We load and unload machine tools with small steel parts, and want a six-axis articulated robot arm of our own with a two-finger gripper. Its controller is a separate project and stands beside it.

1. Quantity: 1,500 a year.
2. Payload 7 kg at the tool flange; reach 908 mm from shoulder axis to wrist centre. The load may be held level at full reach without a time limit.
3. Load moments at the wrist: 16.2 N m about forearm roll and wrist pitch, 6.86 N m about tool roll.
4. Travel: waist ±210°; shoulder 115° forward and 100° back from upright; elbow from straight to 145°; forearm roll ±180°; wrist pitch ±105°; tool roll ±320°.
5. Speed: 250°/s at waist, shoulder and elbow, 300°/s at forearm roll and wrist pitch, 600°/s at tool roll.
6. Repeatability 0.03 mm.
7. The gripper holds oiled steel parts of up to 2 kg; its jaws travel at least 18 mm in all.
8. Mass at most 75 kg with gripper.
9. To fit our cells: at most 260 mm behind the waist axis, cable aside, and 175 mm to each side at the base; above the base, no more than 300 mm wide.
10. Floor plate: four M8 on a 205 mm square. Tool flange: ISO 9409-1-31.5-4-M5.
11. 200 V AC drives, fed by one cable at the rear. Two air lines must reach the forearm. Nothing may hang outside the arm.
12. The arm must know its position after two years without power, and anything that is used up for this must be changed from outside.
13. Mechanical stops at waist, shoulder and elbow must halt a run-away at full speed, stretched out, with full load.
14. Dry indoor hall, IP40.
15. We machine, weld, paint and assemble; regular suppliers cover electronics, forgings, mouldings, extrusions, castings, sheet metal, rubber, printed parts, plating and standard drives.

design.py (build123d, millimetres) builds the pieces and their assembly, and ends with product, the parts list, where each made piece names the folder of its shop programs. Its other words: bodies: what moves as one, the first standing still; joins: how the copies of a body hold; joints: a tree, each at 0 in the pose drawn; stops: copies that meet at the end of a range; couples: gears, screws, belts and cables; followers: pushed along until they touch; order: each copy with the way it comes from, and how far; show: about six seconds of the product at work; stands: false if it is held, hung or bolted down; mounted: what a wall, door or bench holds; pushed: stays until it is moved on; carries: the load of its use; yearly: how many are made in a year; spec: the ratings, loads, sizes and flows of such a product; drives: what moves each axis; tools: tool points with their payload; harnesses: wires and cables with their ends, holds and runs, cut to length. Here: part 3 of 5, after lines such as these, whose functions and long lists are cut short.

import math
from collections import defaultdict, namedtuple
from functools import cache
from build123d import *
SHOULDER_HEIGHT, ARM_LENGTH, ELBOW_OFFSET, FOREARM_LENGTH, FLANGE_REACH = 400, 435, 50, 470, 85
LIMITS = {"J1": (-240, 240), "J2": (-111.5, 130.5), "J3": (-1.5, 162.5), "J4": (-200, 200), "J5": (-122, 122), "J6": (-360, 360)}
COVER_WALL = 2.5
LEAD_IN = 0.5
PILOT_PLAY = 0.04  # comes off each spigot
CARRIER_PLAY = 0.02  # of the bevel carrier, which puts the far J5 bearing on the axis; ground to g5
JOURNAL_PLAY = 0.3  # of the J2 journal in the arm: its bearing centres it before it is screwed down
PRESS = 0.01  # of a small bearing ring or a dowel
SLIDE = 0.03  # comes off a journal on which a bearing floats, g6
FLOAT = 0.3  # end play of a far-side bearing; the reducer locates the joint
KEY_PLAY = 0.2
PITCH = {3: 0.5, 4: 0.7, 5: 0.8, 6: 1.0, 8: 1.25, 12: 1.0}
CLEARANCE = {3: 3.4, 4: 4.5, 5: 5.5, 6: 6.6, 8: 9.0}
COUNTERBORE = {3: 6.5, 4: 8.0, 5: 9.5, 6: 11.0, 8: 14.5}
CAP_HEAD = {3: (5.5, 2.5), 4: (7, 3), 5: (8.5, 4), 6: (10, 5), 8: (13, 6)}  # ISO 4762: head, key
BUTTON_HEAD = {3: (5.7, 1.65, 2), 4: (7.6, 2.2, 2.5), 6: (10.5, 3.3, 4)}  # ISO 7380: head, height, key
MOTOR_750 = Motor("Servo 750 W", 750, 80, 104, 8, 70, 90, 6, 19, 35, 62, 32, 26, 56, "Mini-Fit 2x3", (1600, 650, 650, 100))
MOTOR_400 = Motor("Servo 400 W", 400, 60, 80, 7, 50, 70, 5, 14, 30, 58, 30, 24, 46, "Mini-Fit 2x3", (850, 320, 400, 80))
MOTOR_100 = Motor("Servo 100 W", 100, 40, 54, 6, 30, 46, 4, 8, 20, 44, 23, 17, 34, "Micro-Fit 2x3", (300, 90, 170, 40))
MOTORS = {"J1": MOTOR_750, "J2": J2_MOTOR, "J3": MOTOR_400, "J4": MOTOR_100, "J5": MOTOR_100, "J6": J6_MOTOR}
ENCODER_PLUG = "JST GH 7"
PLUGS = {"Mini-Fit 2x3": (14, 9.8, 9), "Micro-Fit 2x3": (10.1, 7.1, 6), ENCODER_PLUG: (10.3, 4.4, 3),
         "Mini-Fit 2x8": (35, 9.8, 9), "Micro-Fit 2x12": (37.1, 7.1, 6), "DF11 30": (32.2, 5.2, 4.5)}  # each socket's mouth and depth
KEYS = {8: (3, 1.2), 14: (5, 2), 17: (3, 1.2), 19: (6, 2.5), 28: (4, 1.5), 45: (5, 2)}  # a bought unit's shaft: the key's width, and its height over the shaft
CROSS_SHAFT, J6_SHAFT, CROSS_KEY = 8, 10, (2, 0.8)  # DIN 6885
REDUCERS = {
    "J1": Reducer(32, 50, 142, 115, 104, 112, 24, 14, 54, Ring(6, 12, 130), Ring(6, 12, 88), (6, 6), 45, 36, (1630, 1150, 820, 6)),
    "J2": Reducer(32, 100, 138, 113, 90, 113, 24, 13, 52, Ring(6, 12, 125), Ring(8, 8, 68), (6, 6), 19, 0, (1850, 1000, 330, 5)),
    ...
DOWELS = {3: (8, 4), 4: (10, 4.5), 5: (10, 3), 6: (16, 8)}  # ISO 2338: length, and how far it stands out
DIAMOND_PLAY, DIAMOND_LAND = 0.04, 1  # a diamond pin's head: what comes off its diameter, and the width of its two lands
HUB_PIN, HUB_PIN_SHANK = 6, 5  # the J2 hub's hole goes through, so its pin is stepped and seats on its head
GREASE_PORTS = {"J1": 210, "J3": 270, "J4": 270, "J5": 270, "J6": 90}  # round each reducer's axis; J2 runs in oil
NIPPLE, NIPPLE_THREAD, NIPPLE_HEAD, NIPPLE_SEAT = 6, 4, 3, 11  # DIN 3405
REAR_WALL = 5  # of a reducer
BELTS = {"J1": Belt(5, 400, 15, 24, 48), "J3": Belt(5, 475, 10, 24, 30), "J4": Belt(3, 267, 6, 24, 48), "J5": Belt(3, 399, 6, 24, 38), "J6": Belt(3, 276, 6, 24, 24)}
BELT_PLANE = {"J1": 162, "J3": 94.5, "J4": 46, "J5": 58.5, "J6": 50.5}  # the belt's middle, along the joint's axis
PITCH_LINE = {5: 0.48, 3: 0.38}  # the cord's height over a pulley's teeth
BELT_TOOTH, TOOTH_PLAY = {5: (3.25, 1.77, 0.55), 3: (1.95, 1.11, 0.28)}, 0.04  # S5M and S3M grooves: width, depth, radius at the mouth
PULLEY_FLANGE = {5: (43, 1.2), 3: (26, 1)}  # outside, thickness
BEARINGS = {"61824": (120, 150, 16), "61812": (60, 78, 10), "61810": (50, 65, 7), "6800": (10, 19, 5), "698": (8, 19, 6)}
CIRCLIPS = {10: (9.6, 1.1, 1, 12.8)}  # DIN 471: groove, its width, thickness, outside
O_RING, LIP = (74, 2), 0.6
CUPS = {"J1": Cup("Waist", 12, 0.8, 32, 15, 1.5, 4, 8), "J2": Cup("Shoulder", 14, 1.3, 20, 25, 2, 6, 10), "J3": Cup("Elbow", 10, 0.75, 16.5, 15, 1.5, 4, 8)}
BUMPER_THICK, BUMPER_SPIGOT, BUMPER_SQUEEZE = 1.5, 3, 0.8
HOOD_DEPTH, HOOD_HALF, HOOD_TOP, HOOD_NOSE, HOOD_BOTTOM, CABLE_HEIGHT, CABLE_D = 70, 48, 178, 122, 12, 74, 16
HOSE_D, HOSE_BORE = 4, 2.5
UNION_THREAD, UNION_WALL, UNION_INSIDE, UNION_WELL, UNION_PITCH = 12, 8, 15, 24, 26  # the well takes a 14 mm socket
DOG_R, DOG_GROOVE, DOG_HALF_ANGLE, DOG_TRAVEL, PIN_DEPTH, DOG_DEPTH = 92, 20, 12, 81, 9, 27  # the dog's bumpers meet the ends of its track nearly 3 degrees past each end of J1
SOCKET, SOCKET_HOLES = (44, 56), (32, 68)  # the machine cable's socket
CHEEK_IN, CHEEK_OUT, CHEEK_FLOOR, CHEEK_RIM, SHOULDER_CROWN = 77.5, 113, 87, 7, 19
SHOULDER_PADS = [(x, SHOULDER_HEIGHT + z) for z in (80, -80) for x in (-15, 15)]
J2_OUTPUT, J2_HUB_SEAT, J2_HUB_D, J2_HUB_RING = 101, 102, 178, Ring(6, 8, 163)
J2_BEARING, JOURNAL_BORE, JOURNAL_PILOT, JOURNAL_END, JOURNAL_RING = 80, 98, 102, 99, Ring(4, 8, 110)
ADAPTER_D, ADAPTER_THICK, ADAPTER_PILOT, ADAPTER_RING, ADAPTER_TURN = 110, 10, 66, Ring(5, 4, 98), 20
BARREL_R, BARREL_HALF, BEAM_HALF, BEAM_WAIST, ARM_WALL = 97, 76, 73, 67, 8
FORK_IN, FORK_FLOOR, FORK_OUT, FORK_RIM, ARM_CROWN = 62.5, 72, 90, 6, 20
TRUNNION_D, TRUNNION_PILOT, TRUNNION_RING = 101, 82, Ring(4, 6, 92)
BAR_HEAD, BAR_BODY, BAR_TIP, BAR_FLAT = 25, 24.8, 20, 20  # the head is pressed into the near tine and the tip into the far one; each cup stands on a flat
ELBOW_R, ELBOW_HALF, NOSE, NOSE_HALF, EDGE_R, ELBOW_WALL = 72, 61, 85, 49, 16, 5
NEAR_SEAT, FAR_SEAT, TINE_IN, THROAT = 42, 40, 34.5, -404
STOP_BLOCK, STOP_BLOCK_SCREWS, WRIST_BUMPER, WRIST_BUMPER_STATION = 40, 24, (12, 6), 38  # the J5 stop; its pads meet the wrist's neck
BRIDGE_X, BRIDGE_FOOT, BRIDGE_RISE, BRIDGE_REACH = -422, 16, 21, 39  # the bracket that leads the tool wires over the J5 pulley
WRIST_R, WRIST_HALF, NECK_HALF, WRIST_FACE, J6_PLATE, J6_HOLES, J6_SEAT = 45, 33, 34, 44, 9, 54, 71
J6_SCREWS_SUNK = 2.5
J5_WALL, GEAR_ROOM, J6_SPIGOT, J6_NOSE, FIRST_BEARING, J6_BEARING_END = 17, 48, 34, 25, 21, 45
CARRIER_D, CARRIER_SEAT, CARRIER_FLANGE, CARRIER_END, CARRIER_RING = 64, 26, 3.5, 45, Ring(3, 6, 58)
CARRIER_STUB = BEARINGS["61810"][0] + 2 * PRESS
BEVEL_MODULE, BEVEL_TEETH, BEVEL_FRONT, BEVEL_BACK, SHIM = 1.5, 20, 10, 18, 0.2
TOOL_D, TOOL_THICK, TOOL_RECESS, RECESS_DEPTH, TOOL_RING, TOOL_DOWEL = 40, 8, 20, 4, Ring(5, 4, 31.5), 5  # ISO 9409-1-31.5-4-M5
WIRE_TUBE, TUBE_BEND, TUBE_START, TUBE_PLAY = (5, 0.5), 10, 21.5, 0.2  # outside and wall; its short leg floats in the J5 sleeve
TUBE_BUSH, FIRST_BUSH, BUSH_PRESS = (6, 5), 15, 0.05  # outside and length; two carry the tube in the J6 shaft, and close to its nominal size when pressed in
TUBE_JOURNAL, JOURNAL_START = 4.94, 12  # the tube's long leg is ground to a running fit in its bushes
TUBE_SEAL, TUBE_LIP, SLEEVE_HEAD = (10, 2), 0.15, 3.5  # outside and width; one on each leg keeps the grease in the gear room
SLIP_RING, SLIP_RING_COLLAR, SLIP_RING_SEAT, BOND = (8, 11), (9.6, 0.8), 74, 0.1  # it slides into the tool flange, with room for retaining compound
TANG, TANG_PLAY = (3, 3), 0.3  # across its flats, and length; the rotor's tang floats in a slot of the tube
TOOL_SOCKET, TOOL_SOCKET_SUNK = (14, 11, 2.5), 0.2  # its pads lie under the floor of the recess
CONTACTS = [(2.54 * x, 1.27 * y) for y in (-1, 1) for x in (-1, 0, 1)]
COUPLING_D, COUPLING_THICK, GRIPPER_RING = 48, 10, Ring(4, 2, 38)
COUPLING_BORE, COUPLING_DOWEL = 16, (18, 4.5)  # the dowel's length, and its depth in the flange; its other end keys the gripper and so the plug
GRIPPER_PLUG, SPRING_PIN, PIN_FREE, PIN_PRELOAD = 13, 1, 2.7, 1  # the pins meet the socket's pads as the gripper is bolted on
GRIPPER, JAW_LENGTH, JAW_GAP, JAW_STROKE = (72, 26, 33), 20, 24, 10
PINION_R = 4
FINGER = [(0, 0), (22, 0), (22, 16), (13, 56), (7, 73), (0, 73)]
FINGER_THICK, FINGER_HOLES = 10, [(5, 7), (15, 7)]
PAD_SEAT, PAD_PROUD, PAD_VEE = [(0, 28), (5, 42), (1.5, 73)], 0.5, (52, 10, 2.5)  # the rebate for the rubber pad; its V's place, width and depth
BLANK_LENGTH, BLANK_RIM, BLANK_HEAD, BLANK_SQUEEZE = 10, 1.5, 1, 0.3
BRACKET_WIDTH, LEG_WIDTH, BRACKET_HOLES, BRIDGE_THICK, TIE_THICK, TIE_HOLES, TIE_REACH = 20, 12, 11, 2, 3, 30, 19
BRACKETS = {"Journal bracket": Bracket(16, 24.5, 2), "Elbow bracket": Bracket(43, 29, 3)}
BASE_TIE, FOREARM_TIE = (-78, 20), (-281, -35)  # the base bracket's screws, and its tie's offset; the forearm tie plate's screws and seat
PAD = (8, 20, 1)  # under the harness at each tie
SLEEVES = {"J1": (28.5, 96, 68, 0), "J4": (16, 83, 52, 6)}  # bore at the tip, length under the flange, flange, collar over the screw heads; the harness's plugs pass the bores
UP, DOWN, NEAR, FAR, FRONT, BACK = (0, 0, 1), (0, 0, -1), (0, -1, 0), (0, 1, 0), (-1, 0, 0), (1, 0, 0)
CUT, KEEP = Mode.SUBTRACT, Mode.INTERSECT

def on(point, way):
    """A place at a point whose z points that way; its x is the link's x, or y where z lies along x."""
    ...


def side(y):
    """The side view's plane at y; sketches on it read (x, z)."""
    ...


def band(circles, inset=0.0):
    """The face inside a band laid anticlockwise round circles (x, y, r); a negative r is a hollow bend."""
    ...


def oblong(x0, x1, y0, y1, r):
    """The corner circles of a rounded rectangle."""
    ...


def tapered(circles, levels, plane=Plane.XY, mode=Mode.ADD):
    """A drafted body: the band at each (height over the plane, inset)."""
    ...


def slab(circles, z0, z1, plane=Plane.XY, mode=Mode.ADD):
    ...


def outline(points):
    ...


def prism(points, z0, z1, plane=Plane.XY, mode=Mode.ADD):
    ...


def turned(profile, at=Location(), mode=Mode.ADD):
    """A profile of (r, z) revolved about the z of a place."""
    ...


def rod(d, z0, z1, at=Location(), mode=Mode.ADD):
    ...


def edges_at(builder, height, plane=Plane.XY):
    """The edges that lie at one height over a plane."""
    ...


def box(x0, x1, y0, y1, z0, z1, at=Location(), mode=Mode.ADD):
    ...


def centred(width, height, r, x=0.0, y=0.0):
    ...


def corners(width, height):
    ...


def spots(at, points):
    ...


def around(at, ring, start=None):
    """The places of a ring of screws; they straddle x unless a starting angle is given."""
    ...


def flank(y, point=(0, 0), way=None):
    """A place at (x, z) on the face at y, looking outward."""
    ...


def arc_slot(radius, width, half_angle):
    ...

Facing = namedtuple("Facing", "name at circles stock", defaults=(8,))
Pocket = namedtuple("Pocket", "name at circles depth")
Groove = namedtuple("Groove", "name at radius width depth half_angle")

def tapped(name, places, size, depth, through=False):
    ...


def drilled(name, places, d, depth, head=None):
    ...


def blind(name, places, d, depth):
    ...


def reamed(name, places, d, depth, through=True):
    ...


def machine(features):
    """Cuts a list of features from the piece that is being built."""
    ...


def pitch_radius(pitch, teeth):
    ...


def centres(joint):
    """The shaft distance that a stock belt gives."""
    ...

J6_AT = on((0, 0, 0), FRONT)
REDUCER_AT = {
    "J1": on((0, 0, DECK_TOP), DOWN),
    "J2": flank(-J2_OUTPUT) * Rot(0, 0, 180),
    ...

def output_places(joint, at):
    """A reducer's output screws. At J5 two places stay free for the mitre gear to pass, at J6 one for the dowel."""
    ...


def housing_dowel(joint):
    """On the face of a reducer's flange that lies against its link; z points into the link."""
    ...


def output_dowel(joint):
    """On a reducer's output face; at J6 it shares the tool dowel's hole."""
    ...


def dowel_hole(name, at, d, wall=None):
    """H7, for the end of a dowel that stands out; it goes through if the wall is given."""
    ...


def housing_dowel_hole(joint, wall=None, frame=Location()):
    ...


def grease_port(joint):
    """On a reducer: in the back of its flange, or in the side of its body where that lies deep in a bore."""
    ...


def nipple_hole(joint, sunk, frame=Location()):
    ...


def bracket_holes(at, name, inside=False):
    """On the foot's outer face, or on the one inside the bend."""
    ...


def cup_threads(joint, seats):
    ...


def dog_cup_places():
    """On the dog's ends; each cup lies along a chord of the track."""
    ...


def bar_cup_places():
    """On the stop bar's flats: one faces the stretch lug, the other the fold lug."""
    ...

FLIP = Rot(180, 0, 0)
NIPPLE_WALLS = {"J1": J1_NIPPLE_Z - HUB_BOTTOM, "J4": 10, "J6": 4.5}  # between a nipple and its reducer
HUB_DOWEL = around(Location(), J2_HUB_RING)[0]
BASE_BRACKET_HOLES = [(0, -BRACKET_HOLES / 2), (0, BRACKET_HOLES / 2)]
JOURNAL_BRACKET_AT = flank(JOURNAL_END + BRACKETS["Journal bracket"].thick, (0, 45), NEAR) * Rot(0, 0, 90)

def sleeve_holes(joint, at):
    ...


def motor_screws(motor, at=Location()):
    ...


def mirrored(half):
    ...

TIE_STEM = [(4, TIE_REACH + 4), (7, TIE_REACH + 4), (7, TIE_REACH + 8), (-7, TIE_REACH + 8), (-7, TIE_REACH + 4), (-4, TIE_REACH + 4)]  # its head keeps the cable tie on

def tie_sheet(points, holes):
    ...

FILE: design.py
def make_base_bracket():
    stem, half = BASE_TIE[1], BRACKET_WIDTH / 2
    return tie_sheet([(-5, half), (-5, -half), (stem - 4, -half), *[(stem - x, -y) for x, y in TIE_STEM], (stem + 4, half)], BASE_BRACKET_HOLES)


# ================================================================ turned pieces: (outside from the lower end up, bore from the lower end up, features)
Turned = namedtuple("Turned", "outside bore features", defaults=((),))


def turning(shape):
    ends = [(0, shape.outside[0][1]), (0, shape.outside[-1][1])]
    with BuildPart() as piece:
        turned([*shape.outside, *(shape.bore or ends)[::-1]])
        machine(shape.features)
    return piece.part


def spigot(d, play=PILOT_PLAY):
    """The radius that goes into a bore."""
    return (d - play) / 2


def oil_ports(at):
    """The J2 reducer's filling and draining holes, at the top and bottom of its fixed output face."""
    return around(at, REDUCERS["J2"].inner._replace(count=2), 90)


def j2_hub():  # z = 0 on the reducer's output face
    r, seat, top = REDUCERS["J2"], J2_HUB_SEAT - J2_OUTPUT, CHEEK_OUT - J2_OUTPUT
    face, pilot = Pos(0, 0, top), spigot(BEARINGS["61824"][1])
    return Turned([(pilot, -2.5, LEAD_IN), (pilot, seat), (J2_HUB_D / 2, seat, LEAD_IN), (J2_HUB_D / 2, top, LEAD_IN)],
                  [(r.output_d / 2, -2.5, LEAD_IN), (r.output_d / 2, 0), (20, 0), (20, top, LEAD_IN)],
                  [drilled("shoulder", around(face, J2_HUB_RING, 0), CLEARANCE[6], top - seat, (COUNTERBORE[6], 6)),
                   drilled("reducer", around(face, r.inner), CLEARANCE[8], top),
                   dowel_hole("reducer dowel", face * output_dowel("J2"), r.dowels[1], top),
                   reamed("shoulder dowel", [face * HUB_DOWEL], HUB_PIN_SHANK - PRESS, top - seat),
                   drilled("oil plugs", oil_ports(face), CLEARANCE[8], top),
                   tapped("cover", spots(face, [(x, z - SHOULDER_HEIGHT) for x, z in SHOULDER_PADS]), 4, top - seat, True)])


def j2_adapter():  # z = 0 on the motor's face
    motor, face = MOTORS["J2"], FLIP
    return Turned([(ADAPTER_D / 2, 0, LEAD_IN), (ADAPTER_D / 2, ADAPTER_THICK, LEAD_IN), (spigot(ADAPTER_PILOT), ADAPTER_THICK), (spigot(ADAPTER_PILOT), ADAPTER_THICK + 3, LEAD_IN)],
                  [(motor.pilot / 2, 0, LEAD_IN), (motor.pilot / 2, 3), (15, 3, LEAD_IN), (15, 10), (12.5, 10), (12.5, ADAPTER_THICK + 3)],
                  [Groove("O-ring groove", Pos(0, 0, ADAPTER_THICK), O_RING[0] / 2 + O_RING[1] / 2 + 0.3, 2.8, 1.5, 180),
                   tapped("motor", motor_screws(motor, face), motor.screw, ADAPTER_THICK, True),
                   drilled("reducer", around(face, ADAPTER_RING, ADAPTER_TURN), CLEARANCE[5], ADAPTER_THICK)])


def j2_journal():  # z = 0 on the barrel's far face
    bore, _, width = BEARINGS["61824"]
    lip, top = J2_BEARING + width + FLOAT - BARREL_HALF, JOURNAL_END - BARREL_HALF
    bracket_at, pilot = flank(BARREL_HALF).inverse() * JOURNAL_BRACKET_AT, spigot(JOURNAL_PILOT, JOURNAL_PLAY)
    return Turned([(pilot, -3.5, LEAD_IN), (pilot, 0), ((bore - SLIDE) / 2, 0, 1), ((bore - SLIDE) / 2, lip), (bore / 2 + 3.5, lip), (bore / 2 + 3.5, top, LEAD_IN)],
                  [(JOURNAL_BORE / 2, -3.5), (JOURNAL_BORE / 2, top, 1)],
                  [drilled("arm", around(Pos(0, 0, top), JOURNAL_RING), CLEARANCE[4], top),
                   tapped("bracket", [at * FLIP for at in bracket_holes(bracket_at, "Journal bracket", inside=True)], 3, 6)])


def j3_trunnion():  # z = 0 on the floor of the fork's far pocket
    bore, _, width = BEARINGS["61812"]
    end, shoulder, inner = ELBOW_HALF - width - FORK_FLOOR, ELBOW_HALF + FLOAT - FORK_FLOOR, FORK_IN - FORK_FLOOR
    return Turned([((bore - SLIDE) / 2, end, LEAD_IN), ((bore - SLIDE) / 2, shoulder), (bore / 2 + 2, shoulder), (bore / 2 + 2, inner), (spigot(TRUNNION_PILOT), inner, LEAD_IN),
                   (spigot(TRUNNION_PILOT), 0), (TRUNNION_D / 2, 0), (TRUNNION_D / 2, 4, LEAD_IN)],
                  [(26, end, 1.5), (26, 4, 6)],
                  [drilled("arm", around(Pos(0, 0, 4), TRUNNION_RING, 0), CLEARANCE[4], 4)])


def bevel_carrier():  # z from the wrist centre
    _, outside, small = BEARINGS["698"]
    top, stub, seat, pilot = CARRIER_SEAT + CARRIER_FLANGE, CARRIER_STUB / 2, outside - PRESS, spigot(CARRIER_D, CARRIER_PLAY)
    return Turned([(15, FIRST_BEARING, LEAD_IN), (15, CARRIER_SEAT), (pilot, CARRIER_SEAT, LEAD_IN), (pilot, top),
                   (26, top), (26, TINE_IN), (stub, TINE_IN), (stub, CARRIER_END, LEAD_IN)],
                  [(seat / 2, FIRST_BEARING, 0.3), (seat / 2, FIRST_BEARING + small), (8, FIRST_BEARING + small),
                   (8, CARRIER_END - small), (seat / 2, CARRIER_END - small), (seat / 2, CARRIER_END, 0.3)],
                  [drilled("wrist", around(Pos(0, 0, CARRIER_SEAT) * FLIP, CARRIER_RING), CLEARANCE[3], CARRIER_FLANGE)])


def clip_groove(shaft, z):
    """A groove to DIN 471."""
    groove, width = CIRCLIPS[shaft][:2]
    return [(shaft / 2, z), (groove / 2, z), (groove / 2, z + width), (shaft / 2, z + width)]


def j6_housing():  # z from the wrist centre
    r, (_, seat, width), top = REDUCERS["J6"], BEARINGS["6800"], WRIST_FACE + J6_PLATE
    floor, seat = FLANGE_REACH - TOOL_THICK - r.length - 1, seat - PRESS
    return Turned([(J6_NOSE / 2, FIRST_BEARING, LEAD_IN), (J6_NOSE / 2, 30), (spigot(J6_SPIGOT), 30, LEAD_IN), (spigot(J6_SPIGOT), WRIST_FACE),
                   (44.5, WRIST_FACE), (44.5, top), (r.flange_d / 2, top), (r.flange_d / 2, J6_SEAT, LEAD_IN)],
                  [(seat / 2, FIRST_BEARING, 0.3), (seat / 2, FIRST_BEARING + width), (8.25, FIRST_BEARING + width), (8.25, J6_BEARING_END - width), (seat / 2, J6_BEARING_END - width),
                   (seat / 2, floor, LEAD_IN), (r.rear_d / 2, floor), (r.rear_d / 2, J6_SEAT, LEAD_IN)],
                  [*[Pocket(f"flat {k + 1}", Pos(0, 0, top) * Rot(0, 0, 90 * k), oblong(WRIST_HALF, WRIST_HALF + 21, -45, 45, 10.2), J6_PLATE + 0.5) for k in range(4)],
                   drilled("wrist", spots(Pos(0, 0, top), corners(J6_HOLES, J6_HOLES)), CLEARANCE[4], J6_PLATE),
                   tapped("reducer", around(Pos(0, 0, J6_SEAT), r.outer), 3, 8), housing_dowel_hole("J6", frame=J6_AT), *nipple_hole("J6", 3, J6_AT)])


def tool_flange():  # z = 0 on the reducer's output face; ISO 9409-1-31.5-4-M5
    face, pilot = Pos(0, 0, TOOL_THICK), spigot(REDUCERS["J6"].hollow)
    seat, floor, ledge = (SLIP_RING[0] + BOND) / 2, TOOL_THICK - RECESS_DEPTH, SLIP_RING_SEAT - FLANGE_REACH + TOOL_THICK
    well, (length, width, thick) = SLIP_RING_COLLAR[0] / 2 + 0.2, TOOL_SOCKET
    return Turned([(pilot, ledge - 3, LEAD_IN), (pilot, 0), (TOOL_D / 2, 0, 0.3), (TOOL_D / 2, TOOL_THICK, LEAD_IN)],
                  [(seat, ledge - 3), (seat, ledge, 0.3), (well, ledge), (well, floor), (TOOL_RECESS / 2, floor), (TOOL_RECESS / 2, TOOL_THICK, 0.3)],
                  [Pocket("tool socket", Pos(0, 0, floor), centred(length + BOND, width + BOND, 3 + BOND / 2), thick + TOOL_SOCKET_SUNK),
                   drilled("reducer", output_places("J6", face), CLEARANCE[4], TOOL_THICK, (7.4, 4.2)),
                   tapped("tool", around(face, TOOL_RING), 5, TOOL_THICK, True),
                   reamed("dowel", [face * output_dowel("J6")], TOOL_DOWEL, TOOL_THICK)])


def gripper_coupling():  # z = 0 on the tool flange
    face = Pos(0, 0, COUPLING_THICK)
    return Turned([(spigot(TOOL_RECESS), -3, LEAD_IN), (spigot(TOOL_RECESS), 0), (COUPLING_D / 2, 0, LEAD_IN), (COUPLING_D / 2, COUPLING_THICK, LEAD_IN)],
                  [(COUPLING_BORE / 2, -3, LEAD_IN), (COUPLING_BORE / 2, COUPLING_THICK, LEAD_IN)],
                  [drilled("flange", around(face, TOOL_RING), CLEARANCE[5], COUPLING_THICK, (COUNTERBORE[5], 5.5)),
                   tapped("gripper", around(face, GRIPPER_RING, 0), 4, COUPLING_THICK, True),
                   reamed("dowel", [face * output_dowel("J6")], TOOL_DOWEL - PRESS, COUPLING_THICK)])


def j5_sleeve():  # z from the wrist centre
    head, end, bore, (seal, width) = J5_WALL - SLEEVE_HEAD, NEAR_SEAT + BRIDGE_RISE, (WIRE_TUBE[0] + TUBE_PLAY) / 2, TUBE_SEAL
    return Turned([(7, head), (7, J5_WALL), (5.03, J5_WALL), (5.03, J5_WALL + 5), (4.8, J5_WALL + 6), (4.8, end)],
                  [(seal / 2, head, 0.3), (seal / 2, head + width), (bore, head + width, LEAD_IN), (bore, end, 1.2)])


def pulley_spacer():
    top = BELT_PLANE["J6"] - PULLEYS["J6 input pulley"].width / 2 - CARRIER_END
    return Turned([(5.5, 0), (5.5, top)], [(4.05, 0), (4.05, top)])


def make_j2_hub():
    return turning(j2_hub())


def make_j2_adapter():
    return turning(j2_adapter())


def make_j2_journal():
    return turning(j2_journal())


def make_j3_trunnion():
    return turning(j3_trunnion())


def make_bevel_carrier():
    return turning(bevel_carrier())


def make_j6_housing():
    return turning(j6_housing())


def make_tool_flange():
    return turning(tool_flange())


def make_gripper_coupling():
    return turning(gripper_coupling())


def make_j5_sleeve():
    return turning(j5_sleeve())


def make_pulley_spacer():
    return turning(pulley_spacer())


TUBE_END = SLIP_RING_SEAT - SLIP_RING[1] - 0.5
TUBE_FEATURES = [Pocket("slot for the tang", on((-TUBE_END, 0, 0), FRONT), centred(12, TANG[0] + TANG_PLAY, 1.3), TANG[1])]


def bent_tube():
    """One closed way for the tool wires, from the J5 sleeve through the gear room and the fast J6 shaft to the slip ring."""
    outside, wall = WIRE_TUBE
    with BuildPart() as piece:
        with BuildLine() as way:
            FilletPolyline((0, -TUBE_START), (0, 0), (-TUBE_END, 0), radius=TUBE_BEND)
        with BuildSketch(side(-TUBE_START)):
            Circle(outside / 2)
            Circle(outside / 2 - wall, mode=CUT)
        sweep(path=way.line)
    return piece.part


def make_wire_tube():
    with BuildPart() as piece:
        add(bent_tube())
        turned([(TUBE_JOURNAL / 2, JOURNAL_START), (WIRE_TUBE[0], JOURNAL_START), (WIRE_TUBE[0], TUBE_END), (TUBE_JOURNAL / 2, TUBE_END)], on((0, 0, 0), FRONT), CUT)
        machine(TUBE_FEATURES)
    return piece.part


# ================================================================ catalogue pulleys, bored and keyed to order; each is centred on its belt
Pulley = namedtuple("Pulley", "pitch teeth width bore flanged screw screw_length grams key", defaults=(None,))
PULLEYS = {
    "J1 motor pulley": Pulley(5, BELTS["J1"].small, BELTS["J1"].width + 1, MOTOR_750.shaft, True, 4, 4, 36),
    "J1 input pulley": Pulley(5, BELTS["J1"].large, BELTS["J1"].width + 2, REDUCERS["J1"].shaft, False, 4, 8, 120),
    "J3 motor pulley": Pulley(5, BELTS["J3"].small, BELTS["J3"].width + 1, MOTOR_400.shaft, True, 4, 6, 32),
    "J3 input pulley": Pulley(5, BELTS["J3"].large, BELTS["J3"].width + 2, REDUCERS["J3"].shaft, False, 4, 8, 45),
    "Small pulley": Pulley(3, BELTS["J4"].small, BELTS["J4"].width + 1, MOTOR_100.shaft, True, 3, 4, 8),
    "J4 input pulley": Pulley(3, BELTS["J4"].large, BELTS["J4"].width + 2, REDUCERS["J4"].shaft, False, 3, 4, 19),
    "J5 input pulley": Pulley(3, BELTS["J5"].large, BELTS["J5"].width + 1, REDUCERS["J5"].shaft, False, 3, 4, 13),
    "J6 input pulley": Pulley(3, BELTS["J6"].large, BELTS["J6"].width + 2, CROSS_SHAFT, False, 3, 4, 6, CROSS_KEY),
}


def keyway(shaft, key_size=None):
    """Width, and reach from the axis."""
    width, proud = key_size or KEYS[shaft]
    return width, shaft / 2 + proud + KEY_PLAY

def belt_tooth(pitch, play=0.0):
    """A tooth that hangs toward -y from the cord at y = 0; each flank is an arc about the other's root."""
    width, depth, _ = BELT_TOOTH[pitch]
    with BuildSketch() as tooth:
        Rectangle(2 * width, depth + PITCH_LINE[pitch], align=(Align.CENTER, Align.MAX))
        for s in (-1, 1):
            with Locations((s * width / 2, 0)):
                Circle(width + play, mode=KEEP)
    return tooth.sketch


def pulley(name):
    p = PULLEYS[name]
    cord, half, (width, reach) = pitch_radius(p.pitch, p.teeth), p.width / 2, keyway(p.bore, p.key)
    tip, (flange, thick), groove = cord - PITCH_LINE[p.pitch], PULLEY_FLANGE[p.pitch], belt_tooth(p.pitch, TOOTH_PLAY)
    with BuildPart() as piece:
        with BuildSketch() as teeth:
            Circle(tip)
            with PolarLocations(cord, p.teeth):
                add(groove, rotation=-90, mode=CUT)
            fillet([v for v in teeth.vertices() if math.hypot(v.X, v.Y) > tip - 0.01], BELT_TOOTH[p.pitch][2])
        extrude(amount=half, both=True)
        for turn in (Location(), FLIP) * p.flanged:
            rod(flange, half, half + thick, turn)
        end = half + thick * p.flanged
        turned([(0, -end), (p.bore / 2 + 0.3, -end), (p.bore / 2, 0.3 - end), (p.bore / 2, end - 0.3), (p.bore / 2 + 0.3, end), (0, end)], mode=CUT)
        box(0, reach, -width / 2, width / 2, -end, end, mode=CUT)
        machine(pulley_threads(p))
    return piece.part


def pulley_threads(p):
    tip = pitch_radius(p.pitch, p.teeth) - PITCH_LINE[p.pitch]
    return [tapped("set screw", [on((tip, 0, 0), BACK)], p.screw, tip - p.bore / 2, True)]


# ================================================================ the mitre pair and its shafts: z from the cones' apex
BEVEL_CONE = BEVEL_MODULE * BEVEL_TEETH / math.sqrt(2)
BEVEL_TIP, BEVEL_ROOT, BEVEL_BACKLASH, ZEROL_RADIUS, ZEROL_MIDDLE = BEVEL_MODULE, 1.2 * BEVEL_MODULE, 0.05, 25, 0.85
CROSS_SHAFT_END, J6_SHAFT_END, J6_FLAT, J6_SHAFT_BORE = 56, 56, 4.3, 5.5
J6_SEAL_SEAT = J6_SHAFT_END + 0.5  # in the wave generator's bore, where its flat ends
GEAR_END = FIRST_BEARING - SHIM
KEY_SHAPE = [(0, -2, CROSS_KEY[0] / 2), (0, 2, CROSS_KEY[0] / 2)]


def shaft_head(shaft):
    """It holds the gear against its shim and bearing."""
    return [(shaft / 2 + 1.5, BEVEL_FRONT - 1.5, 0.3), (shaft / 2 + 1.5, BEVEL_FRONT), (shaft / 2, BEVEL_FRONT)]


def key_seat(name, shaft, z=(BEVEL_FRONT + GEAR_END) / 2):
    return Pocket(name, on((shaft / 2, 0, z), BACK), KEY_SHAPE, CROSS_KEY[0] - CROSS_KEY[1])


def cross_shaft():
    return Turned([*shaft_head(CROSS_SHAFT), (CROSS_SHAFT / 2, CROSS_SHAFT_END, LEAD_IN)], [],
                  [key_seat("gear's key seat", CROSS_SHAFT), key_seat("pulley's key seat", CROSS_SHAFT, BELT_PLANE["J6"])])


def j6_shaft():
    engaged = J6_SHAFT_END - (FLANGE_REACH - TOOL_THICK - REDUCERS["J6"].length)
    seat, bore, first, second = TUBE_BUSH[0] / 2, J6_SHAFT_BORE / 2, FIRST_BUSH + TUBE_BUSH[1], J6_SHAFT_END - TUBE_BUSH[1]
    return Turned([*shaft_head(J6_SHAFT), *clip_groove(J6_SHAFT, J6_BEARING_END), (J6_SHAFT / 2, J6_SHAFT_END, LEAD_IN)],
                  [(seat, BEVEL_FRONT - 1.5, LEAD_IN), (seat, first), (bore, first), (bore, second), (seat, second), (seat, J6_SHAFT_END, 0.3)],
                  [key_seat("gear's key seat", J6_SHAFT), Pocket("driving flat", on((J6_SHAFT / 2, 0, J6_SHAFT_END), BACK), oblong(-12, 12, -engaged, 12, 5.2), J6_SHAFT / 2 - J6_FLAT)])


def gap_angle(teeth, ratio):
    """Half the angle of a gap between 20 degree involute teeth, at a radius given as a share of the pitch radius."""
    pressure = math.radians(20)
    here = math.acos(min(math.cos(pressure) / ratio, 1))
    return math.pi / 2 / teeth - (math.tan(pressure) - pressure) + (math.tan(here) - here)


def bevel_gap(hand):
    """One tooth gap: the involute of the back cone, drawn in toward the apex along the Zerol arc."""
    points, sections = [], []
    for height in (-BEVEL_ROOT, -1.25, -0.8, 0, 0.9, BEVEL_TIP + 0.4):
        r = BEVEL_CONE + height
        a = gap_angle(BEVEL_TEETH * math.sqrt(2), r / BEVEL_CONE) + BEVEL_BACKLASH / 2 / BEVEL_CONE
        points.append((r * math.cos(a) - BEVEL_CONE, r * math.sin(a)))
    for share in (0.55, ZEROL_MIDDLE, 1.1):
        left, right = ([Vector(u, s * v) * share for u, v in points] for s in (-1, 1))
        gap = Wire([Edge.make_spline(left), Edge.make_line(left[-1], right[-1]), Edge.make_spline(right[::-1]), Edge.make_line(right[0], left[0])])
        lag = ((share - ZEROL_MIDDLE) * BEVEL_CONE) ** 2 / (2 * ZEROL_RADIUS) / (share * BEVEL_CONE / math.sqrt(2))
        sections.append(Rot(0, 0, hand * math.degrees(lag)) * (Plane(Vector(1, 0, 1).normalized() * BEVEL_CONE * share, (1, 0, -1), (1, 0, 1)) * gap))
    return Solid.make_loft(sections)


def mitre_gear(bore, hand):
    """Zerol teeth run fast, yet push outward whichever way they turn."""
    r, z = (BEVEL_CONE + BEVEL_TIP) / math.sqrt(2), (BEVEL_CONE - BEVEL_TIP) / math.sqrt(2)
    hub, gap, (width, reach) = bore / 2 + 2.5, bevel_gap(hand), keyway(bore, CROSS_KEY)
    with BuildPart() as piece:
        turned([(bore / 2, BEVEL_FRONT, 0.3), (r * BEVEL_FRONT / z, BEVEL_FRONT), (r, z), (r + z - BEVEL_BACK, BEVEL_BACK), (hub, BEVEL_BACK), (hub, GEAR_END), (bore / 2, GEAR_END)])
        with PolarLocations(0, BEVEL_TEETH):
            add(gap, mode=CUT)
        box(0, reach, -width / 2, width / 2, BEVEL_FRONT, GEAR_END, mode=CUT)
    return piece.part


def make_bevel_cross_shaft():
    return turning(cross_shaft())


def make_bevel_output_shaft():
    return turning(j6_shaft())


def crush_cup(joint):  # z = 0 on its seat
    cup = CUPS[joint]
    outside, hole, neck = cup.bore / 2 + cup.wall, CLEARANCE[cup.screw] / 2, cup.length - cup.ends
    return Turned([(outside, 0, 0.2), (outside, neck), (cup.rim / 2, neck, 0.2), (cup.rim / 2, cup.length, 0.2)],
                  [(hole, 0), (hole, cup.ends), (cup.bore / 2, cup.ends), (cup.bore / 2, cup.length, 0.3)], [])


def make_waist_crush_cup():
    return turning(crush_cup("J1"))


def make_shoulder_crush_cup():
    return turning(crush_cup("J2"))


def make_elbow_crush_cup():
    return turning(crush_cup("J3"))


def stop_bar():  # z = 0 midway between the tines
    end = FORK_FLOOR + 2
    return Turned([(BAR_TIP / 2, -end, 1), (BAR_TIP / 2, -FORK_IN), (BAR_BODY / 2, -FORK_IN, LEAD_IN), (BAR_BODY / 2, FORK_IN - 1), (BAR_HEAD / 2, FORK_IN), (BAR_HEAD / 2, end, LEAD_IN)], [],
                  [f for at in bar_cup_places() for f in (Facing("cup seat", at, centred(2 * BAR_HEAD, BAR_FLAT, 6.5), BAR_HEAD / 2), cup_threads("J3", [at]))])


def make_stop_bar():
    return turning(stop_bar())


# ================================================================ milled pieces
def make_stop_dog():
    with BuildPart() as piece:
        extrude(arc_slot(DOG_R, DOG_GROOVE - 0.2, DOG_HALF_ANGLE + 3), DOG_DEPTH + 0.7)
        for at in dog_cup_places():
            split(bisect_by=Plane(at), keep=Keep.BOTTOM)
        machine([cup_threads("J1", dog_cup_places())])
    return piece.part


FINGER_FEATURES = [drilled("jaw", spots(Pos(0, 0, FINGER_THICK), FINGER_HOLES), CLEARANCE[3], FINGER_THICK, (COUNTERBORE[3], 3.5))]


def finger_outline():
    with BuildSketch() as shape:
        add(outline([*FINGER[:-1], *PAD_SEAT[::-1]]))
        fillet([v for v in shape.vertices().filter_by_position(Axis.Y, 10, 60) if v.X > 0], 20)
        fillet(shape.vertices().group_by(Axis.Y)[-1].sort_by(Axis.X)[-1], 2)
    return shape.sketch


def make_finger():
    with BuildPart() as piece:
        extrude(finger_outline(), FINGER_THICK)
        machine(FINGER_FEATURES)
    return piece.part


def wrist_bumper_seats():
    """The faces of the stop block on which its pads lie; each is parallel to the wrist's neck at one end of J5."""
    return [Rot(0, 0, s * (180 - LIMITS["J5"][1])) * on((WRIST_BUMPER_STATION, -s * (NECK_HALF + WRIST_BUMPER[1]), STOP_BLOCK / 2), (0, s, 0)) for s in (1, -1)]


STOP_BLOCK_FACE = [tuple((wrist_bumper_seats()[0] * Pos(s * (WRIST_BUMPER[0] / 2 + 0.5), 0)).position)[:2] for s in (-1, 1)]
STOP_BLOCK_BACK, STOP_BLOCK_GRIP = FOREARM_LENGTH + THROAT, 8
STOP_BLOCK_THICK = STOP_BLOCK_BACK - STOP_BLOCK_FACE[0][0]
STOP_BLOCK_FEATURES = [drilled("forearm", [on((STOP_BLOCK_FACE[0][0], 0, (STOP_BLOCK + s * STOP_BLOCK_SCREWS) / 2), FRONT) for s in (-1, 1)],
                               CLEARANCE[4], STOP_BLOCK_THICK, (COUNTERBORE[4], STOP_BLOCK_THICK - STOP_BLOCK_GRIP))]


def make_stop_block():  # about J5
    with BuildPart() as piece:
        prism(mirrored([*STOP_BLOCK_FACE, (STOP_BLOCK_BACK, STOP_BLOCK_FACE[1][1])]), 0, STOP_BLOCK)
        machine(STOP_BLOCK_FEATURES)
    return piece.part


# ================================================================ pressed rubber pieces
def make_finger_pad():  # 60 Shore A
    middle, width, depth = PAD_VEE
    face = [(-PAD_PROUD, PAD_SEAT[-1][1]), (-PAD_PROUD, middle + width / 2), (depth - PAD_PROUD, middle), (-PAD_PROUD, middle - width / 2), (-PAD_PROUD, PAD_SEAT[0][1] + 2)]
    finger = finger_outline()
    with BuildPart() as piece:
        with BuildSketch():
            add(outline([*face, (PAD_SEAT[1][0] + 2, face[-1][1]), (PAD_SEAT[2][0] + 2, face[0][1])]))
            add(finger, mode=CUT)
        extrude(amount=FINGER_THICK)
    return piece.part


def cup_bumper(joint):  # z = 0 on the face that is struck; 95 Shore A
    rim, plug, top = CUPS[joint].rim / 2, (CUPS[joint].bore + BUMPER_SQUEEZE) / 2, BUMPER_THICK + BUMPER_SPIGOT
    with BuildPart() as piece:
        turned([(0, 0), (rim, 0), (rim, BUMPER_THICK), (plug, BUMPER_THICK), (plug, top, LEAD_IN), (0, top)])
    return piece.part


def make_waist_bumper():
    return cup_bumper("J1")


def make_shoulder_bumper():
    return cup_bumper("J2")


def make_elbow_bumper():
    return cup_bumper("J3")


# ================================================================ bought parts
def socket_mouth(motor, encoder=False):
    """The middle of a motor's power or encoder socket; the plug comes out along z, and y points away from the motor."""
    height = PLUGS[ENCODER_PLUG if encoder else motor.plug][1]
    if motor.sockets == "back":
        hand, x = (-1, -18) if encoder else (1, 4)
        return Plane((x, 0, -motor.stator - motor.brake - motor.encoder - height / 2 - 1.2), (0, -hand, 0), (hand, 0, 0)).location
    hand = 1 if motor.sockets == "right" else -1
    mouth = (motor.encoder_d / 2 + height / 2 + 1.2, 4 * hand, -motor.stator - motor.brake - 7) if encoder else (motor.square / 2 + height / 2, 7 * hand, -motor.stator - motor.brake / 2)
    return Plane(mouth, (0, 0, hand), (0, hand, 0)).location


def socket(motor, encoder=False):
    (length, height, depth), mouth = PLUGS[ENCODER_PLUG if encoder else motor.plug], socket_mouth(motor, encoder)
    box(-length / 2 - 1.2, length / 2 + 1.2, -height / 2 - 5, height / 2 + 1.2, -8 if encoder else -14, 0, mouth)
    box(-length / 2, length / 2, -height / 2, height / 2, -depth, 0, mouth, CUT)


def motor_stator(m):
    with BuildPart() as piece:
        with BuildSketch():
            Rectangle(m.square, m.square)
            Circle(m.corners / 2, mode=KEEP)
        extrude(amount=-m.flange)
        with BuildSketch():
            Rectangle(m.square, m.square)
            flats = m.circle - CAP_HEAD[m.screw][0] - 1
            Rectangle(flats, flats, rotation=45, mode=KEEP)
        extrude(amount=-m.stator)
        turned([(0, 0), (spigot(m.pilot), 0), (spigot(m.pilot), 2.5, LEAD_IN), (0, 2.5)])
        rod(m.shaft + 0.06, -m.stator, 3, mode=CUT)
        rod(m.square / 2 + 1, 7 - m.stator, -8, mode=CUT)
        machine([drilled("screws", motor_screws(m), CLEARANCE[m.screw], m.flange)])
    return piece.part


def key(shaft, z0, z1):
    box(shaft / 2 - 1.5, shaft / 2 + KEYS[shaft][1], -KEYS[shaft][0] / 2, KEYS[shaft][0] / 2, z0, z1)


def motor_rotor(m):
    with BuildPart() as piece:
        tail = -m.stator - m.brake - 6
        turned([(0, tail), (m.shaft / 2, tail), (m.shaft / 2, m.reach, LEAD_IN), (0, m.reach)])
        rod(m.square / 2, 7.1 - m.stator, -8.1)  # magnets
        rod(m.square * 0.7, -m.stator - 7, -m.stator - 4)  # brake disc
        key(m.shaft, m.reach * 0.42, m.reach - 1)
    return piece.part


def motor_brake(m):
    with BuildPart() as piece:
        rod(m.square - 2, -m.stator - m.brake, -m.stator)
        if m.sockets != "back":
            socket(m)
        rod(m.shaft + 1, -m.stator - m.brake, -m.stator, mode=CUT)
        rod(m.square * 0.7 + 1, -m.stator - 7.3, -m.stator - 3.7, mode=CUT)
    return piece.part


def motor_encoder(m):
    top = -m.stator - m.brake
    with BuildPart() as piece:
        turned([(0, top - m.encoder), (m.encoder_d / 2, top - m.encoder, 2), (m.encoder_d / 2, top), (0, top)])
        socket(m, encoder=True)
        if m.sockets == "back":
            socket(m)
        rod(m.shaft + 1, top - 7, top, mode=CUT)
    return piece.part


def race(r):
    """A reducer's crossed-roller race: its front and back, and the radius of the flexspline behind it."""
    return -min(3, r.front), -round(0.4 * r.length), min(r.output_d / 2 - 3, r.rear_d / 2 - 5)


def roller_vee(r, play):
    _, back, _ = race(r)
    size = min(r.size / 9, (min(r.body_d, r.flange_d) - r.output_d) / 2 - 2)
    return [(r.output_d / 2 + play, back + 2 * size + 1), (r.output_d / 2 + size + play, back + size + 1), (r.output_d / 2 + play, back + 1)]


def housing_threads(joint):
    r = REDUCERS[joint]
    back = Pos(0, 0, -r.length) * FLIP
    if joint in SLEEVES:
        return [tapped("sleeve", sleeve_holes(joint, back), 3, REAR_WALL, True)]
    if joint == "J2":
        return [tapped("adapter", around(back, ADAPTER_RING, ADAPTER_TURN), 5, 9)]
    nipple = [tapped("nipple", [grease_port(joint)], NIPPLE, NIPPLE_THREAD, True)] * (joint not in NIPPLE_WALLS)
    return nipple + [tapped("cover", [Pos(-r.outer.circle / 2, 0, -r.front - r.flange) * FLIP], 3, r.flange, True)] * (joint == "J5")


def output_threads(joint):
    r = REDUCERS[joint]
    oil = [tapped("oil", oil_ports(Location()), NIPPLE, -race(r)[1], True)] * (joint == "J2")
    return [tapped("output", output_places(joint, Location()), r.inner.screw, {4: 9.5, 6: 12, 8: 15}[r.inner.screw] - 1.5 * (joint == "J6")), *oil]


def dowel_seat(at, d):
    length, proud = DOWELS[d]
    rod(d - PRESS, proud - length, 0, at, CUT)


def journal(r):
    """The radius on which a wave generator runs in its reducer."""
    return r.shaft / 2 + (1.5 if r.shaft in (17, 28, 45) else 5)


def reducer_housing(joint):
    """Circular spline, the crossed-roller bearing's outer ring, and the back cover."""
    r = REDUCERS[joint]
    front, back, spline = race(r)
    nose = [(r.body_d / 2, front, LEAD_IN), (r.body_d / 2, -r.front)] if r.body_d < r.flange_d else []
    mouth = ADAPTER_PILOT / 2 if joint == "J2" else journal(r) + 0.03
    with BuildPart() as piece:
        turned([(r.output_d / 2 + 2.5, front), *nose, (r.flange_d / 2, -r.front, LEAD_IN), (r.flange_d / 2, -r.front - r.flange),
                (r.rear_d / 2, -r.front - r.flange), (r.rear_d / 2, -r.length, LEAD_IN),
                (mouth, -r.length), *[(mouth, 3.2 - r.length), (journal(r) + 0.03, 3.2 - r.length)] * (joint == "J2"), (journal(r) + 0.03, REAR_WALL - r.length), (spline + 0.05, REAR_WALL - r.length),
                (spline + 0.05, back - 0.05), (r.output_d / 2 + 0.03, back - 0.05), *roller_vee(r, 0.03)[::-1], (r.output_d / 2 + 0.03, front - 3), (r.output_d / 2 + 2.5, front - 3)])
        machine([drilled("screws", around(Pos(0, 0, -r.front), r.outer), CLEARANCE[r.outer.screw], r.flange), *housing_threads(joint)])
        dowel_seat(housing_dowel(joint), r.dowels[0])
        for at in around(Pos(0, 0, -r.front), r.outer) * (joint == "J6"):
            slab([(x, 0, COUNTERBORE[r.outer.screw] / 2) for x in (0, 5)], -J6_SCREWS_SUNK, 0, Plane(at), CUT)
        if joint in GREASE_PORTS:
            corner = (grease_port(joint) * Pos(0, 0, -NIPPLE_THREAD - 1)).position
            rod(2.5, -NIPPLE_THREAD - 2.2, 1, grease_port(joint), CUT)
            rod(2, 0, 20, on(corner, tuple(Vector(-corner.X, -corner.Y).normalized())), CUT)
    return piece.part


def reducer_output(joint):
    """The bearing's inner ring with the flexspline cup."""
    r = REDUCERS[joint]
    _, back, spline = race(r)
    bore, rim = journal(r) + 0.03 if joint in SLEEVES else r.hollow / 2, REAR_WALL + 1 - r.length
    with BuildPart() as piece:
        turned([(bore, 0), (r.output_d / 2, 0, LEAD_IN), *roller_vee(r, 0), (r.output_d / 2, back), (spline, back), (spline, rim), (spline - 0.8, rim), (spline - 0.8, back), (bore, back)])
        machine(output_threads(joint))
        dowel_seat(output_dowel(joint), r.dowels[1])
    return piece.part


def pulley_station(joint):
    """Where the belt's middle lies along a reducer's z."""
    origin = REDUCER_AT[joint].position
    return {"J1": origin.Z - BELT_PLANE["J1"], "J3": -origin.Y - BELT_PLANE["J3"], "J4": -origin.X - BELT_PLANE["J4"], "J5": -origin.Y - BELT_PLANE["J5"]}[joint]


def wave_generator(joint):
    r = REDUCERS[joint]
    _, back, spline = race(r)
    cam = REAR_WALL + 1.5 - r.length
    with BuildPart() as piece:
        rod(2 * journal(r), 3.5 * (joint == "J2") - r.length, back - 0.1)
        rod(2 * journal(r) + 2, cam - 1.4, back - 0.1)
        rod(2 * spline - 1.7, cam, cam + 0.2 * r.length)
        if joint in ("J2", "J6"):
            rod(r.shaft, -r.length, 0, mode=CUT)
            if joint == "J2":
                box(0, keyway(r.shaft)[1], -KEYS[r.shaft][0] / 2, KEYS[r.shaft][0] / 2, -r.length, 0, mode=CUT)
            else:
                box(J6_FLAT + 0.02, 6, -4, 4, 0.5 - r.length, J6_SEAL_SEAT - FLANGE_REACH + TOOL_THICK)
        else:
            middle, half = pulley_station(joint), PULLEYS[f"{joint} input pulley"].width / 2
            way = math.copysign(1, middle)
            turned([(0, cam), (journal(r), cam), (journal(r), middle - way * half), (r.shaft / 2, middle - way * half), (r.shaft / 2, middle + way * half, LEAD_IN), (0, middle + way * half)])
            key(r.shaft, middle - half + 0.5, middle + half - 0.5)
            if r.hollow:
                rod(r.hollow, -100, 100, mode=CUT)
    return piece.part


def ring(bore, outside, z0, z1, edge=0.0):
    with BuildPart() as piece:
        turned([(r / 2, z, *[edge] * bool(edge)) for r, z in ((bore, z0), (outside, z0), (outside, z1), (bore, z1))])
    return piece.part


def lip_seal(bore, outside, z0, z1):
    a, b, third = bore / 2, outside / 2, (outside - bore) / 6
    with BuildPart() as piece:
        turned([(a, z0), (b, z0), (b, z1), (b - third, z1), (b - third, (z0 + z1) / 2), (a + third, (z0 + z1) / 2), (a + third / 2, z1), (a, z1)])
    return piece.part


def reducer_seal(joint):
    r = REDUCERS[joint]
    return lip_seal(r.output_d - LIP, r.output_d + 5, race(r)[0], race(r)[0] - 3)


def bearing_ring(number, outer):
    """Balls and cage are drawn with the inner ring, as a bead in the outer ring's race."""
    bore, outside, width = BEARINGS[number]
    split, play = bore + 0.66 * (outside - bore), 0.02 * outer
    with BuildPart() as piece:
        add(ring(split + 2 * play, outside, 0, width, 0.3) if outer else ring(bore, split, 0, width, 0.3))
        with Locations((0, 0, width / 2)):
            Torus((bore + outside) / 4, 0.14 * (outside - bore) + play, mode=CUT if outer else Mode.ADD)
    return piece.part


def timing_belt(joint):
    """From the motor's pulley at the origin to the other along x; the teeth that lie in the pulleys' grooves are left off."""
    belt, span = BELTS[joint], centres(joint)
    small, large = (pitch_radius(belt.pitch, teeth) - PITCH_LINE[belt.pitch] for teeth in (belt.small, belt.large))
    wheels, lean = [(0, 0, small), (span, 0, large)], math.degrees(math.asin((large - small) / span))
    tooth, cord = belt_tooth(belt.pitch), pitch_radius(belt.pitch, belt.small)
    with BuildPart() as piece:
        with BuildSketch():
            add(band(wheels, -0.33 * belt.pitch))
            add(band(wheels), mode=CUT)
            with Locations([Rot(0, 0, s * lean) * Pos(k * belt.pitch, s * cord) * Rot(0, 0, 90 - 90 * s) for s in (-1, 1) for k in range(3, int(span / belt.pitch) - 3)]):
                add(tooth)
        extrude(amount=belt.width / 2, both=True)
    return piece.part


def screw(standard, d, length):
    shank = [(0, -length), (d / 2, -length, min(0.12 * d, 0.6)), (d / 2, 0)]
    with BuildPart() as piece:
        if standard == "ISO4762":
            head, top, flats = CAP_HEAD[d][0], d, CAP_HEAD[d][1]
            turned([*shank, (head / 2, 0), (head / 2, top, 0.1 * d), (0, top)])
        elif standard == "ISO7380":
            head, top, flats = BUTTON_HEAD[d]
            turned([*shank, (head / 2, 0), (head / 2, 0.15 * top), (0.42 * head, 0.55 * top), (0.24 * head, top), (0, top)])
        else:
            top, flats = 0, d / 2
            turned([*shank, (0, 0)])
        with BuildSketch(Plane.XY.offset(top)):
            RegularPolygon(flats / 2, 6, major_radius=False)
        extrude(amount=-0.55 * (top or d), mode=CUT)
    return piece.part


def make_wrist_bumper():
    with BuildPart() as piece:
        slab(centred(WRIST_BUMPER[0], STOP_BLOCK, 1), 0, WRIST_BUMPER[1])
    return piece.part


def blanking_plug(hole):
    shank, head = (hole + BLANK_SQUEEZE) / 2, hole / 2 + BLANK_RIM
    with BuildPart() as piece:
        turned([(0, -BLANK_LENGTH), (shank, -BLANK_LENGTH, LEAD_IN), (shank, 0), (head, 0), (head, BLANK_HEAD), (0, BLANK_HEAD)])
    return piece.part


def make_grease_nipple():
    with BuildPart() as piece:
        with BuildSketch():
            RegularPolygon(3.5, 6, major_radius=False)
        extrude(amount=NIPPLE_HEAD)
        turned([(0, -NIPPLE_THREAD), (NIPPLE / 2, -NIPPLE_THREAD, LEAD_IN), (NIPPLE / 2, 0), (0, 0)])
        turned([(0, -NIPPLE_THREAD), (0.8, -NIPPLE_THREAD), (0.8, NIPPLE_HEAD - 1.2), (2.6, NIPPLE_HEAD), (0, NIPPLE_HEAD)], mode=CUT)
    return piece.part


def make_earth_screw():
    """Its toothed washer is captive; z = 0 lies under it."""
    with BuildPart() as piece:
        add(Pos(0, 0, 0.5) * screw("ISO4762", 4, 8))
        prism([tuple((Rot(0, 0, 18 * k) * Pos(4 - 0.8 * (k % 2), 0)).position)[:2] for k in range(20)], 0, 0.5)
    return piece.part


def slip_ring(rotor):
    """z = 0 under the collar; the flats of the rotor's tang take only the brushes' drag."""
    (outside, length), (collar, thick), play = SLIP_RING, SLIP_RING_COLLAR, 0.03 * (not rotor)
    stub, tip = WIRE_TUBE[0] / 2 + play, -length - TANG[1]
    core = [(0, play - 1), (2.8 + play, play - 1), (2.8 + play, 1 - length - play), (stub, 1 - length - play)]
    with BuildPart() as piece:
        if rotor:
            turned([*core, (stub, tip), (0, tip)])
            for s in (-1, 1):
                prism([(s * y, z) for y, z in ((TANG[0] / 2 - LEAD_IN, tip), (TANG[0] / 2, tip + LEAD_IN), (TANG[0] / 2, -length), (outside, -length), (outside, tip))], -outside, outside, Plane.YZ, CUT)
        else:
            turned([*core, (stub, -length), (outside / 2, -length, LEAD_IN), (outside / 2, 0), (collar / 2, 0), (collar / 2, thick), (0, thick)])
    return piece.part


def make_tube_bush():
    return ring(WIRE_TUBE[0] + BUSH_PRESS, TUBE_BUSH[0] + BUSH_PRESS, 0, TUBE_BUSH[1], 0.2)


def make_tube_seal():
    return lip_seal(WIRE_TUBE[0] - 2 * TUBE_LIP, TUBE_SEAL[0], 0, TUBE_SEAL[1])


def make_socket_pad():
    """z = 0 on its face; its lead is soldered to its back."""
    with BuildPart() as piece:
        turned([(0, -TOOL_SOCKET[2]), (0.7, -TOOL_SOCKET[2]), (0.7, -0.5), (1, -0.5), (1, 0), (0, 0)])
    return piece.part


def make_tool_socket():
    with BuildPart() as piece:
        slab(centred(*TOOL_SOCKET[:2], 3), -TOOL_SOCKET[2], 0)
        chamfer(edges_at(piece, -TOOL_SOCKET[2]), 0.3)
        add([at * make_socket_pad() for at in spots(Location(), CONTACTS)], mode=CUT)
    return piece.part


def make_cable_pad():
    with BuildPart() as piece:
        slab(centred(*PAD[:2], 1), 0, PAD[2])
    return piece.part


def circlip(shaft):
    groove, _, thick, outside = CIRCLIPS[shaft]
    with BuildPart() as piece:
        add(ring(groove, outside, 0, thick))
        box(0, outside, -shaft / 14, shaft / 14, 0, thick, mode=CUT)
    return piece.part


def make_o_ring():
    with BuildPart() as piece:
        Torus((O_RING[0] + O_RING[1]) / 2, O_RING[1] / 2)
    return piece.part


def make_key():
    with BuildPart() as piece:
        slab(KEY_SHAPE, 0, CROSS_KEY[0])
    return piece.part


def pin(d, length, edge=None):
    with BuildPart() as piece:
        turned([(0, 0), (d / 2, 0, edge or d / 10), (d / 2, length, edge or d / 10), (0, length)])
    return piece.part


def diamond_pin(d, shank_d=None):
    """A round shank, and a head that bears only on two lands, at +y and -y."""
    (length, proud), r = DOWELS[d], (d - DIAMOND_PLAY) / 2
    shank, shank_r, land = length - proud, (shank_d or d) / 2, DIAMOND_LAND / 2
    crest = math.sqrt(r**2 - land**2)
    with BuildPart() as piece:
        turned([(0, 0), (shank_r, 0, d / 10), (shank_r, shank), (r, shank), (r, length, d / 10), (0, length)])
        for s in (-1, 1):
            prism([(s * x, y) for x, y in ((0.7 * r, 0), (land, crest), (land, d), (d, d), (d, -d), (land, -d), (land, -crest))], shank, length, mode=CUT)
    return piece.part


SOCKET_INSERTS = {"power": ("Mini-Fit 2x8", -17), "wrist": ("Micro-Fit 2x12", 0), "signals": ("DF11 30", 19)}


def make_machine_socket():
    """A feed-through: the machine cable plugs in outside, the harness inside."""
    with BuildPart() as piece:
        slab(centred(*SOCKET, 6), -12, 12)
        slab(centred(SOCKET[0] + 4, SOCKET_HOLES[1] + 9, 4), 0, 3)
        machine([drilled("screws", spots(Pos(0, 0, 3), corners(*SOCKET_HOLES)), CLEARANCE[3], 3), *PLUG_THREADS])
        for plug, y in SOCKET_INSERTS.values():
            length, height, depth = PLUGS[plug]
            box(-length / 2, length / 2, -height / 2, height / 2, 0, depth, Pos(0, y, -12), CUT)
    return piece.part


PLUG_THREADS = [tapped("jack screws", spots(Pos(0, 0, 12), [(0, -23), (0, 23)]), 3, 8)]


def make_machine_plug():
    with BuildPart() as piece:
        slab(centred(*SOCKET, 6), 12, 22)
        tapered(centred(SOCKET[0] - 4, 36, 10), [(22, 0), (48, 6)])
        machine([drilled("screws", [at * Pos(0, 0, 10) for at in PLUG_THREADS[0].places], CLEARANCE[3], 10)])
    return piece.part

def make_air_union():
    with BuildPart() as piece:
        with BuildSketch():
            RegularPolygon(7, 6, major_radius=False)
        extrude(amount=4)
        turned([(0, -UNION_INSIDE), (5, -UNION_INSIDE, LEAD_IN), (5, -UNION_WALL), (UNION_THREAD / 2, -UNION_WALL, LEAD_IN), (UNION_THREAD / 2, 1), (5, 1), (5, 8, LEAD_IN), (0, 8)])
        rod(HOSE_BORE, -UNION_INSIDE, 8, mode=CUT)
        rod(HOSE_D, 0, 8, mode=CUT)
    return piece.part


def make_grommet():
    a, b = CABLE_D / 2 + 0.1, (CABLE_D + 5) / 2
    with BuildPart() as piece:
        turned([(a, -COVER_WALL - 2), (b + 1.2, -COVER_WALL - 2, 1), (b + 1.2, -COVER_WALL), (b, -COVER_WALL), (b, 0), (b + 3, 0), (b + 3, 3, 1.5), (a, 3)])
    return piece.part


def make_gripper_body():
    """The jaws slide along y in a T-slot with closed ends."""
    width, thick, length = GRIPPER
    with BuildPart() as piece:
        prism([(y, z) for z, y in mirrored([(0, 20), (4, 22), (16, width / 2), (length, width / 2)])], -thick / 2, thick / 2, Plane.YZ)
        fillet(piece.edges().filter_by(Axis.X).filter_by_position(Axis.Z, 10, 20), 14)
        turned([(0, -2), (spigot(COUPLING_BORE), -2, LEAD_IN), (spigot(COUPLING_BORE), 0), (COUPLING_D / 2, 0), (COUPLING_D / 2, 4, LEAD_IN), (0, 4)])
        for s in (-1, 1):
            ends = s * (JAW_GAP / 2 - JAW_STROKE), s * (JAW_GAP / 2 + JAW_LENGTH)
            box(-8.05, 8.05, *ends, length - 8.05, length - 3.95, mode=CUT)
            box(-5.05, 5.05, *ends, length - 4, length, mode=CUT)
        box(-8.05, 8.05, -JAW_GAP / 2 - JAW_LENGTH, JAW_GAP / 2 + JAW_LENGTH, length - 12.1, length - 8, mode=CUT)
        rod(4.05, length - 20.05, length - 12, mode=CUT)
        rod(GRIPPER_PLUG, -2, 2, mode=CUT)
        machine([drilled("screws", around(Pos(0, 0, 4), GRIPPER_RING, 0), CLEARANCE[4], 4), blind("dowel", [output_dowel("J6") * FLIP], TOOL_DOWEL + PILOT_PLAY, 4.5)])
    return piece.part


def make_gripper_plug():
    """z = 0 on the socket's pads."""
    face, root = PIN_FREE - PIN_PRELOAD, TOOL_SOCKET_SUNK + RECESS_DEPTH + COUPLING_THICK + 2
    with BuildPart() as piece:
        turned([(0, face), (GRIPPER_PLUG / 2, face, 1), (GRIPPER_PLUG / 2, root), (0, root)])
        add([at * make_spring_pin() for at in spots(Location(), CONTACTS)], mode=CUT)
    return piece.part


def make_spring_pin():
    return pin(SPRING_PIN, 3 * PIN_FREE, 0.25)


FINGER_AT = Plane((FINGER_THICK / 2, 0, 2), (0, 1, 0), (1, 0, 0)).location * Pos(0, 0, -FINGER_THICK)  # on its jaw
JAW_THREADS = [tapped("finger", spots(FINGER_AT, FINGER_HOLES), 3, 6, True)]


def make_gripper_jaw():
    with BuildPart() as piece:
        prism([(-8, -8), (8, -8), (8, -4), (5, -4), (5, 2), (-5, 2), (-5, 14), (-11, 14), (-11, 0.3), (-5, 0.3), (-5, -4), (-8, -4)], -JAW_LENGTH, 0, Plane.XZ)
        prism([(-14, -12), (JAW_LENGTH, -12), (JAW_LENGTH, -8), (0, -8), (0, -8.2), (-14, -8.2)], PINION_R, PINION_R + 3.5, Plane.YZ)  # rack
        machine(JAW_THREADS)
    return piece.part


# ================================================================ pieces
WHITE, WHITE_PLASTIC, STEEL = "#e9ecec paint", "#e9ecec plastic", "steel"
PIECES = {}


def made(material, finish, *names):
    PIECES.update({name: {"folder": name.lower().replace(" ", "_"), "material": material, "finish": finish} for name in names})


def bought(name, what, material, finish, grams, threads=(), stud=None, **more):
    holes = [{"male": False, "d": h.d, "pitch": PITCH[h.d], "from": list(at.position), "to": list((at * Pos(0, 0, -h.depth)).position)} for h in threads for at in h.places]
    if stud:
        holes.append({"male": True, "d": stud[0], "pitch": PITCH[stud[0]], "from": [0, 0, 0], "to": [0, 0, -stud[1]]})
    PIECES[name] = {"bought": what, "material": material, "finish": finish, "grams": grams, **({"threads": holes} if holes else {}), **more}


made("cast iron", WHITE, "Base")  # a stiff, damped foot, and a track in which the steel dog slides
made("aluminium A356", WHITE, "Connector box", "Shoulder", "Upper arm", "Elbow", "Forearm", "Wrist housing")
made("ABS V0", WHITE_PLASTIC, "Motor cover", "Near shoulder cover", "Far shoulder cover", "Arm cover", "Elbow cover", "Near forearm cover", "Far forearm cover")
made("ABS V0", "black plastic", "Hood", "Battery holder")
made("aluminium 5052-H32", WHITE, "Forearm lid", "Battery cover")
made("mild steel S235", "zinc steel", "Bottom plate", "J1 motor plate", "J3 motor plate", "J4 motor plate", "Wrist motor plate")
made("mild steel S235", "zinc steel", "Base bracket", *BRACKETS, "Wire bridge", "Tie plate")
made("steel C45", "blackened steel", "J2 hub", "J2 adapter", "J2 journal", "J3 trunnion", "Bevel carrier", "Tool flange", "Stop dog")
made("aluminium 6061-T6", WHITE, "J6 housing")
made("aluminium 6061-T6", "black anodised aluminium", "Gripper coupling")
made("aluminium 6061-T6", "aluminium", "Finger", "Stop block")
made("rubber NBR", "light grey rubber", "Finger pad")
made("rubber PU", "black rubber", "Waist bumper")
made("steel C45", STEEL, "Bevel cross shaft", "Bevel output shaft")
made("acetal (POM)", "white plastic", "J1 sleeve", "J4 sleeve")
